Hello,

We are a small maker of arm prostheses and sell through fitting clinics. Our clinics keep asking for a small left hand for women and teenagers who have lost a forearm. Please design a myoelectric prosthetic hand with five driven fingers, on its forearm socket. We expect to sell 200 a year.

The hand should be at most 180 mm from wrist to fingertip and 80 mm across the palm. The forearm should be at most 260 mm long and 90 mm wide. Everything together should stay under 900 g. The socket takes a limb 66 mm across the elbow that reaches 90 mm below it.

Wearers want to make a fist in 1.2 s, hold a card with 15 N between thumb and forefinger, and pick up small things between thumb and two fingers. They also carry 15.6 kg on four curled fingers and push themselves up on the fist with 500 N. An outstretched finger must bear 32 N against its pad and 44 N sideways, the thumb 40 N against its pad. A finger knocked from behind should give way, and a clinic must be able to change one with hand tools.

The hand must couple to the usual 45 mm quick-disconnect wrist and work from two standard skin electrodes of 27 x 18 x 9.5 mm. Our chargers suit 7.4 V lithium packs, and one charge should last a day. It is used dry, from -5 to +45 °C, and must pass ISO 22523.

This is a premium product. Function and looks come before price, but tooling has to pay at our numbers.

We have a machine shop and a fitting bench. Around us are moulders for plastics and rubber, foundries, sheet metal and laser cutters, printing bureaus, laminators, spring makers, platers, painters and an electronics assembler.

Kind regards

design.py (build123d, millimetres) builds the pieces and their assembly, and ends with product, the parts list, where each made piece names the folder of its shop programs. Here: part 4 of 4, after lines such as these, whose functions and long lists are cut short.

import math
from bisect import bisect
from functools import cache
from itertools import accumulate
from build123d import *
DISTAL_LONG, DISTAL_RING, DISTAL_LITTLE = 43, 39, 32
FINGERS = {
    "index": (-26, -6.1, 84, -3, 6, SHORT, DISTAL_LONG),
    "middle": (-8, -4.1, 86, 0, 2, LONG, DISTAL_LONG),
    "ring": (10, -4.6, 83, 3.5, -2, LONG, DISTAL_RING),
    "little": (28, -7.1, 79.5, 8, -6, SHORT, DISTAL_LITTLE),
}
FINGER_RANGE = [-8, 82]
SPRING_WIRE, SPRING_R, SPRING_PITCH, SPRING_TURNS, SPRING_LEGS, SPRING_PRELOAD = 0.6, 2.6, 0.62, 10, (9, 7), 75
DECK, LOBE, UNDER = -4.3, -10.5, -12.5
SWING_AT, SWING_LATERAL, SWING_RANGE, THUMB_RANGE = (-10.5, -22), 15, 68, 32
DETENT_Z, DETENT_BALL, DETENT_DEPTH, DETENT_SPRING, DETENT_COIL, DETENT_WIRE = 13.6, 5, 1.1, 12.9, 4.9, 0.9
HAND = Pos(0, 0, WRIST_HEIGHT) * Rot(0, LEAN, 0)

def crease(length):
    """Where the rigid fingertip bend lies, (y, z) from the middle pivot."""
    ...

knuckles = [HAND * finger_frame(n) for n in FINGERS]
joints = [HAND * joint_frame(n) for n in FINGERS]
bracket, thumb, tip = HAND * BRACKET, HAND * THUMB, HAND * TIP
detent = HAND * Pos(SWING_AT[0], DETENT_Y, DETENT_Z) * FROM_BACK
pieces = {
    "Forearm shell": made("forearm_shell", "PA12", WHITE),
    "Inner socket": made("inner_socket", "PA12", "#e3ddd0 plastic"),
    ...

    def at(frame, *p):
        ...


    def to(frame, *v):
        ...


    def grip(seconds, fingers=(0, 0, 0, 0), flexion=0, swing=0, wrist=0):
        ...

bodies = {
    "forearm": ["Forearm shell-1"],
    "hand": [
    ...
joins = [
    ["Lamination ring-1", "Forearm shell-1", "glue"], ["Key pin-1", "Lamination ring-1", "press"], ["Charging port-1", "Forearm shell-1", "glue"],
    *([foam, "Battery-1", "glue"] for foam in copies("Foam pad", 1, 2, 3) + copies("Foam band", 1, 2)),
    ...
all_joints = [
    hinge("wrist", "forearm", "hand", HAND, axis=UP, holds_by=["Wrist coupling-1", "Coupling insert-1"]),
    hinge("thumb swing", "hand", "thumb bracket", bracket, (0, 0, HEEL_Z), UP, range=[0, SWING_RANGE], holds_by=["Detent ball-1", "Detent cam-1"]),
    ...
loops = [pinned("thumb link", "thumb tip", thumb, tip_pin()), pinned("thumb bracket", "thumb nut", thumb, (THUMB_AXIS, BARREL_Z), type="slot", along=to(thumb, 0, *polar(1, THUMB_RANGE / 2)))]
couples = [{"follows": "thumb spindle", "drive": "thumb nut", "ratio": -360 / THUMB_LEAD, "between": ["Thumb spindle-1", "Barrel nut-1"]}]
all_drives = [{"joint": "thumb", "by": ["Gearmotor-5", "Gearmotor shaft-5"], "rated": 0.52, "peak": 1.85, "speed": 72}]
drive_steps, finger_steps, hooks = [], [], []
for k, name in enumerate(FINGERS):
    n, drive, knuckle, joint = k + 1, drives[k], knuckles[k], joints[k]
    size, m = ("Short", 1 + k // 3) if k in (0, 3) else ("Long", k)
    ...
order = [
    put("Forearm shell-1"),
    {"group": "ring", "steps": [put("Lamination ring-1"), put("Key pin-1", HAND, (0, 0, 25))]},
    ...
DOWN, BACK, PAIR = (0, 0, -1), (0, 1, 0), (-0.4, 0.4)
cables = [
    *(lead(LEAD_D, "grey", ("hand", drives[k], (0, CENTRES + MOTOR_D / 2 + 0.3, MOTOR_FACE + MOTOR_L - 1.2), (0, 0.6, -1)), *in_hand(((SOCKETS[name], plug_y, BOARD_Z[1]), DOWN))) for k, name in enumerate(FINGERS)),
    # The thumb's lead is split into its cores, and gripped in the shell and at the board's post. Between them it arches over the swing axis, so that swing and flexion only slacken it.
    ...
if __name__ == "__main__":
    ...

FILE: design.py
    product = {
        "name": "Myoelectric prosthetic hand with five driven fingers, on a forearm socket",
        "yearly": 200,
        "pieces": pieces,
        "bodies": bodies,
        "joins": joins,
        "joints": all_joints,
        "loops": loops,
        "couples": couples,
        "drives": all_drives,
        "stops": [
            {"joint": "thumb swing", "at": 0, "between": ["Heel pin-1", "Chassis-1"]},
            {"joint": "thumb swing", "at": SWING_RANGE, "between": ["Heel pin-1", "Stop screw-1"]},
            *({"joint": name, "at": FINGER_RANGE[0], "between": [f"Spindle nut-{k + 1}", f"Drive housing-{k + 1}"]} for k, name in enumerate(FINGERS)),
            {"joint": "thumb", "at": 0, "between": ["Thumb frame-1", "Trim screw-1"]},
            {"joint": "thumb", "at": THUMB_RANGE, "between": ["Barrel nut-1", "Thumb frame-1"]},
        ],
        "followers": [{"joint": "detent", "between": ["Detent ball-1", "Detent cam-1"], "toward": -1}],
        "springs": [
            {"copy": "Detent spring-1", "from": ["hand", at(detent, 0, 0, DETENT_BALL / 2 + DETENT_SPRING)], "to": ["detent", at(detent, 0, 0, DETENT_BALL / 2)]},
            *({"copy": f"Return spring-{k + 1}", "from": [f"{name} proximal", at(joints[k], -SPRING_TURNS * SPRING_PITCH / 2, SPRING_R, -SPRING_LEGS[0])],
               "to": [f"{name} distal", at(joints[k], SPRING_TURNS * SPRING_PITCH / 2, SPRING_R, SPRING_LEGS[1])]} for k, name in enumerate(FINGERS)),
        ],
        "slings": [["Thumb gaiter-1", "thumb", "hand"]],  # a soft bellows that is fast to thumb and palm: it unfolds and stretches as the thumb is opposed
        "cables": cables,
        "order": order,
        "show": [
            grip(0.9, (48, 68, 74, 76)), grip(0.6, (48, 68, 74, 76), 28), grip(0.9),
            grip(0.9, swing=SWING_RANGE, wrist=-35), grip(1, (36, 40, 76, 78), 24.5, SWING_RANGE, -35), grip(0.9, swing=SWING_RANGE, wrist=-35), grip(0.8),
        ],
        "tools": [*hooks, {"on": "Thumb pad-1", "at": at(tip, 0, -7.5, 15), "payload_kg": 1.5}],
        "spec": {
            "grams": 433 + 300,
            "volts": 7.4,
            "celsius": [-5, 45],
            "loads": [
                {"on": "Long finger distal-2", "newtons": 32, "way": to(joints[1], *BACK), "at": at(joints[1], 0, -5, DISTAL_LONG - 10)},
                {"on": "Long finger distal-1", "newtons": 44, "way": to(joints[0], 1, 0, 0), "at": at(joints[0], 0, *crease(DISTAL_LONG))},
                {"on": "Thumb tip-1", "newtons": 40, "way": to(tip, *BACK), "at": at(tip, 0, -2, 15)},
                {"on": "Knuckle plate-1", "newtons": 500, "way": to(HAND, *DOWN), "at": at(knuckles[1], 6, 0, DECK)},
            ],
        },
        "stands": False,
        "mounted": ["Inner socket-1"],  # worn on the arm, and held by its brim at the elbow
    }
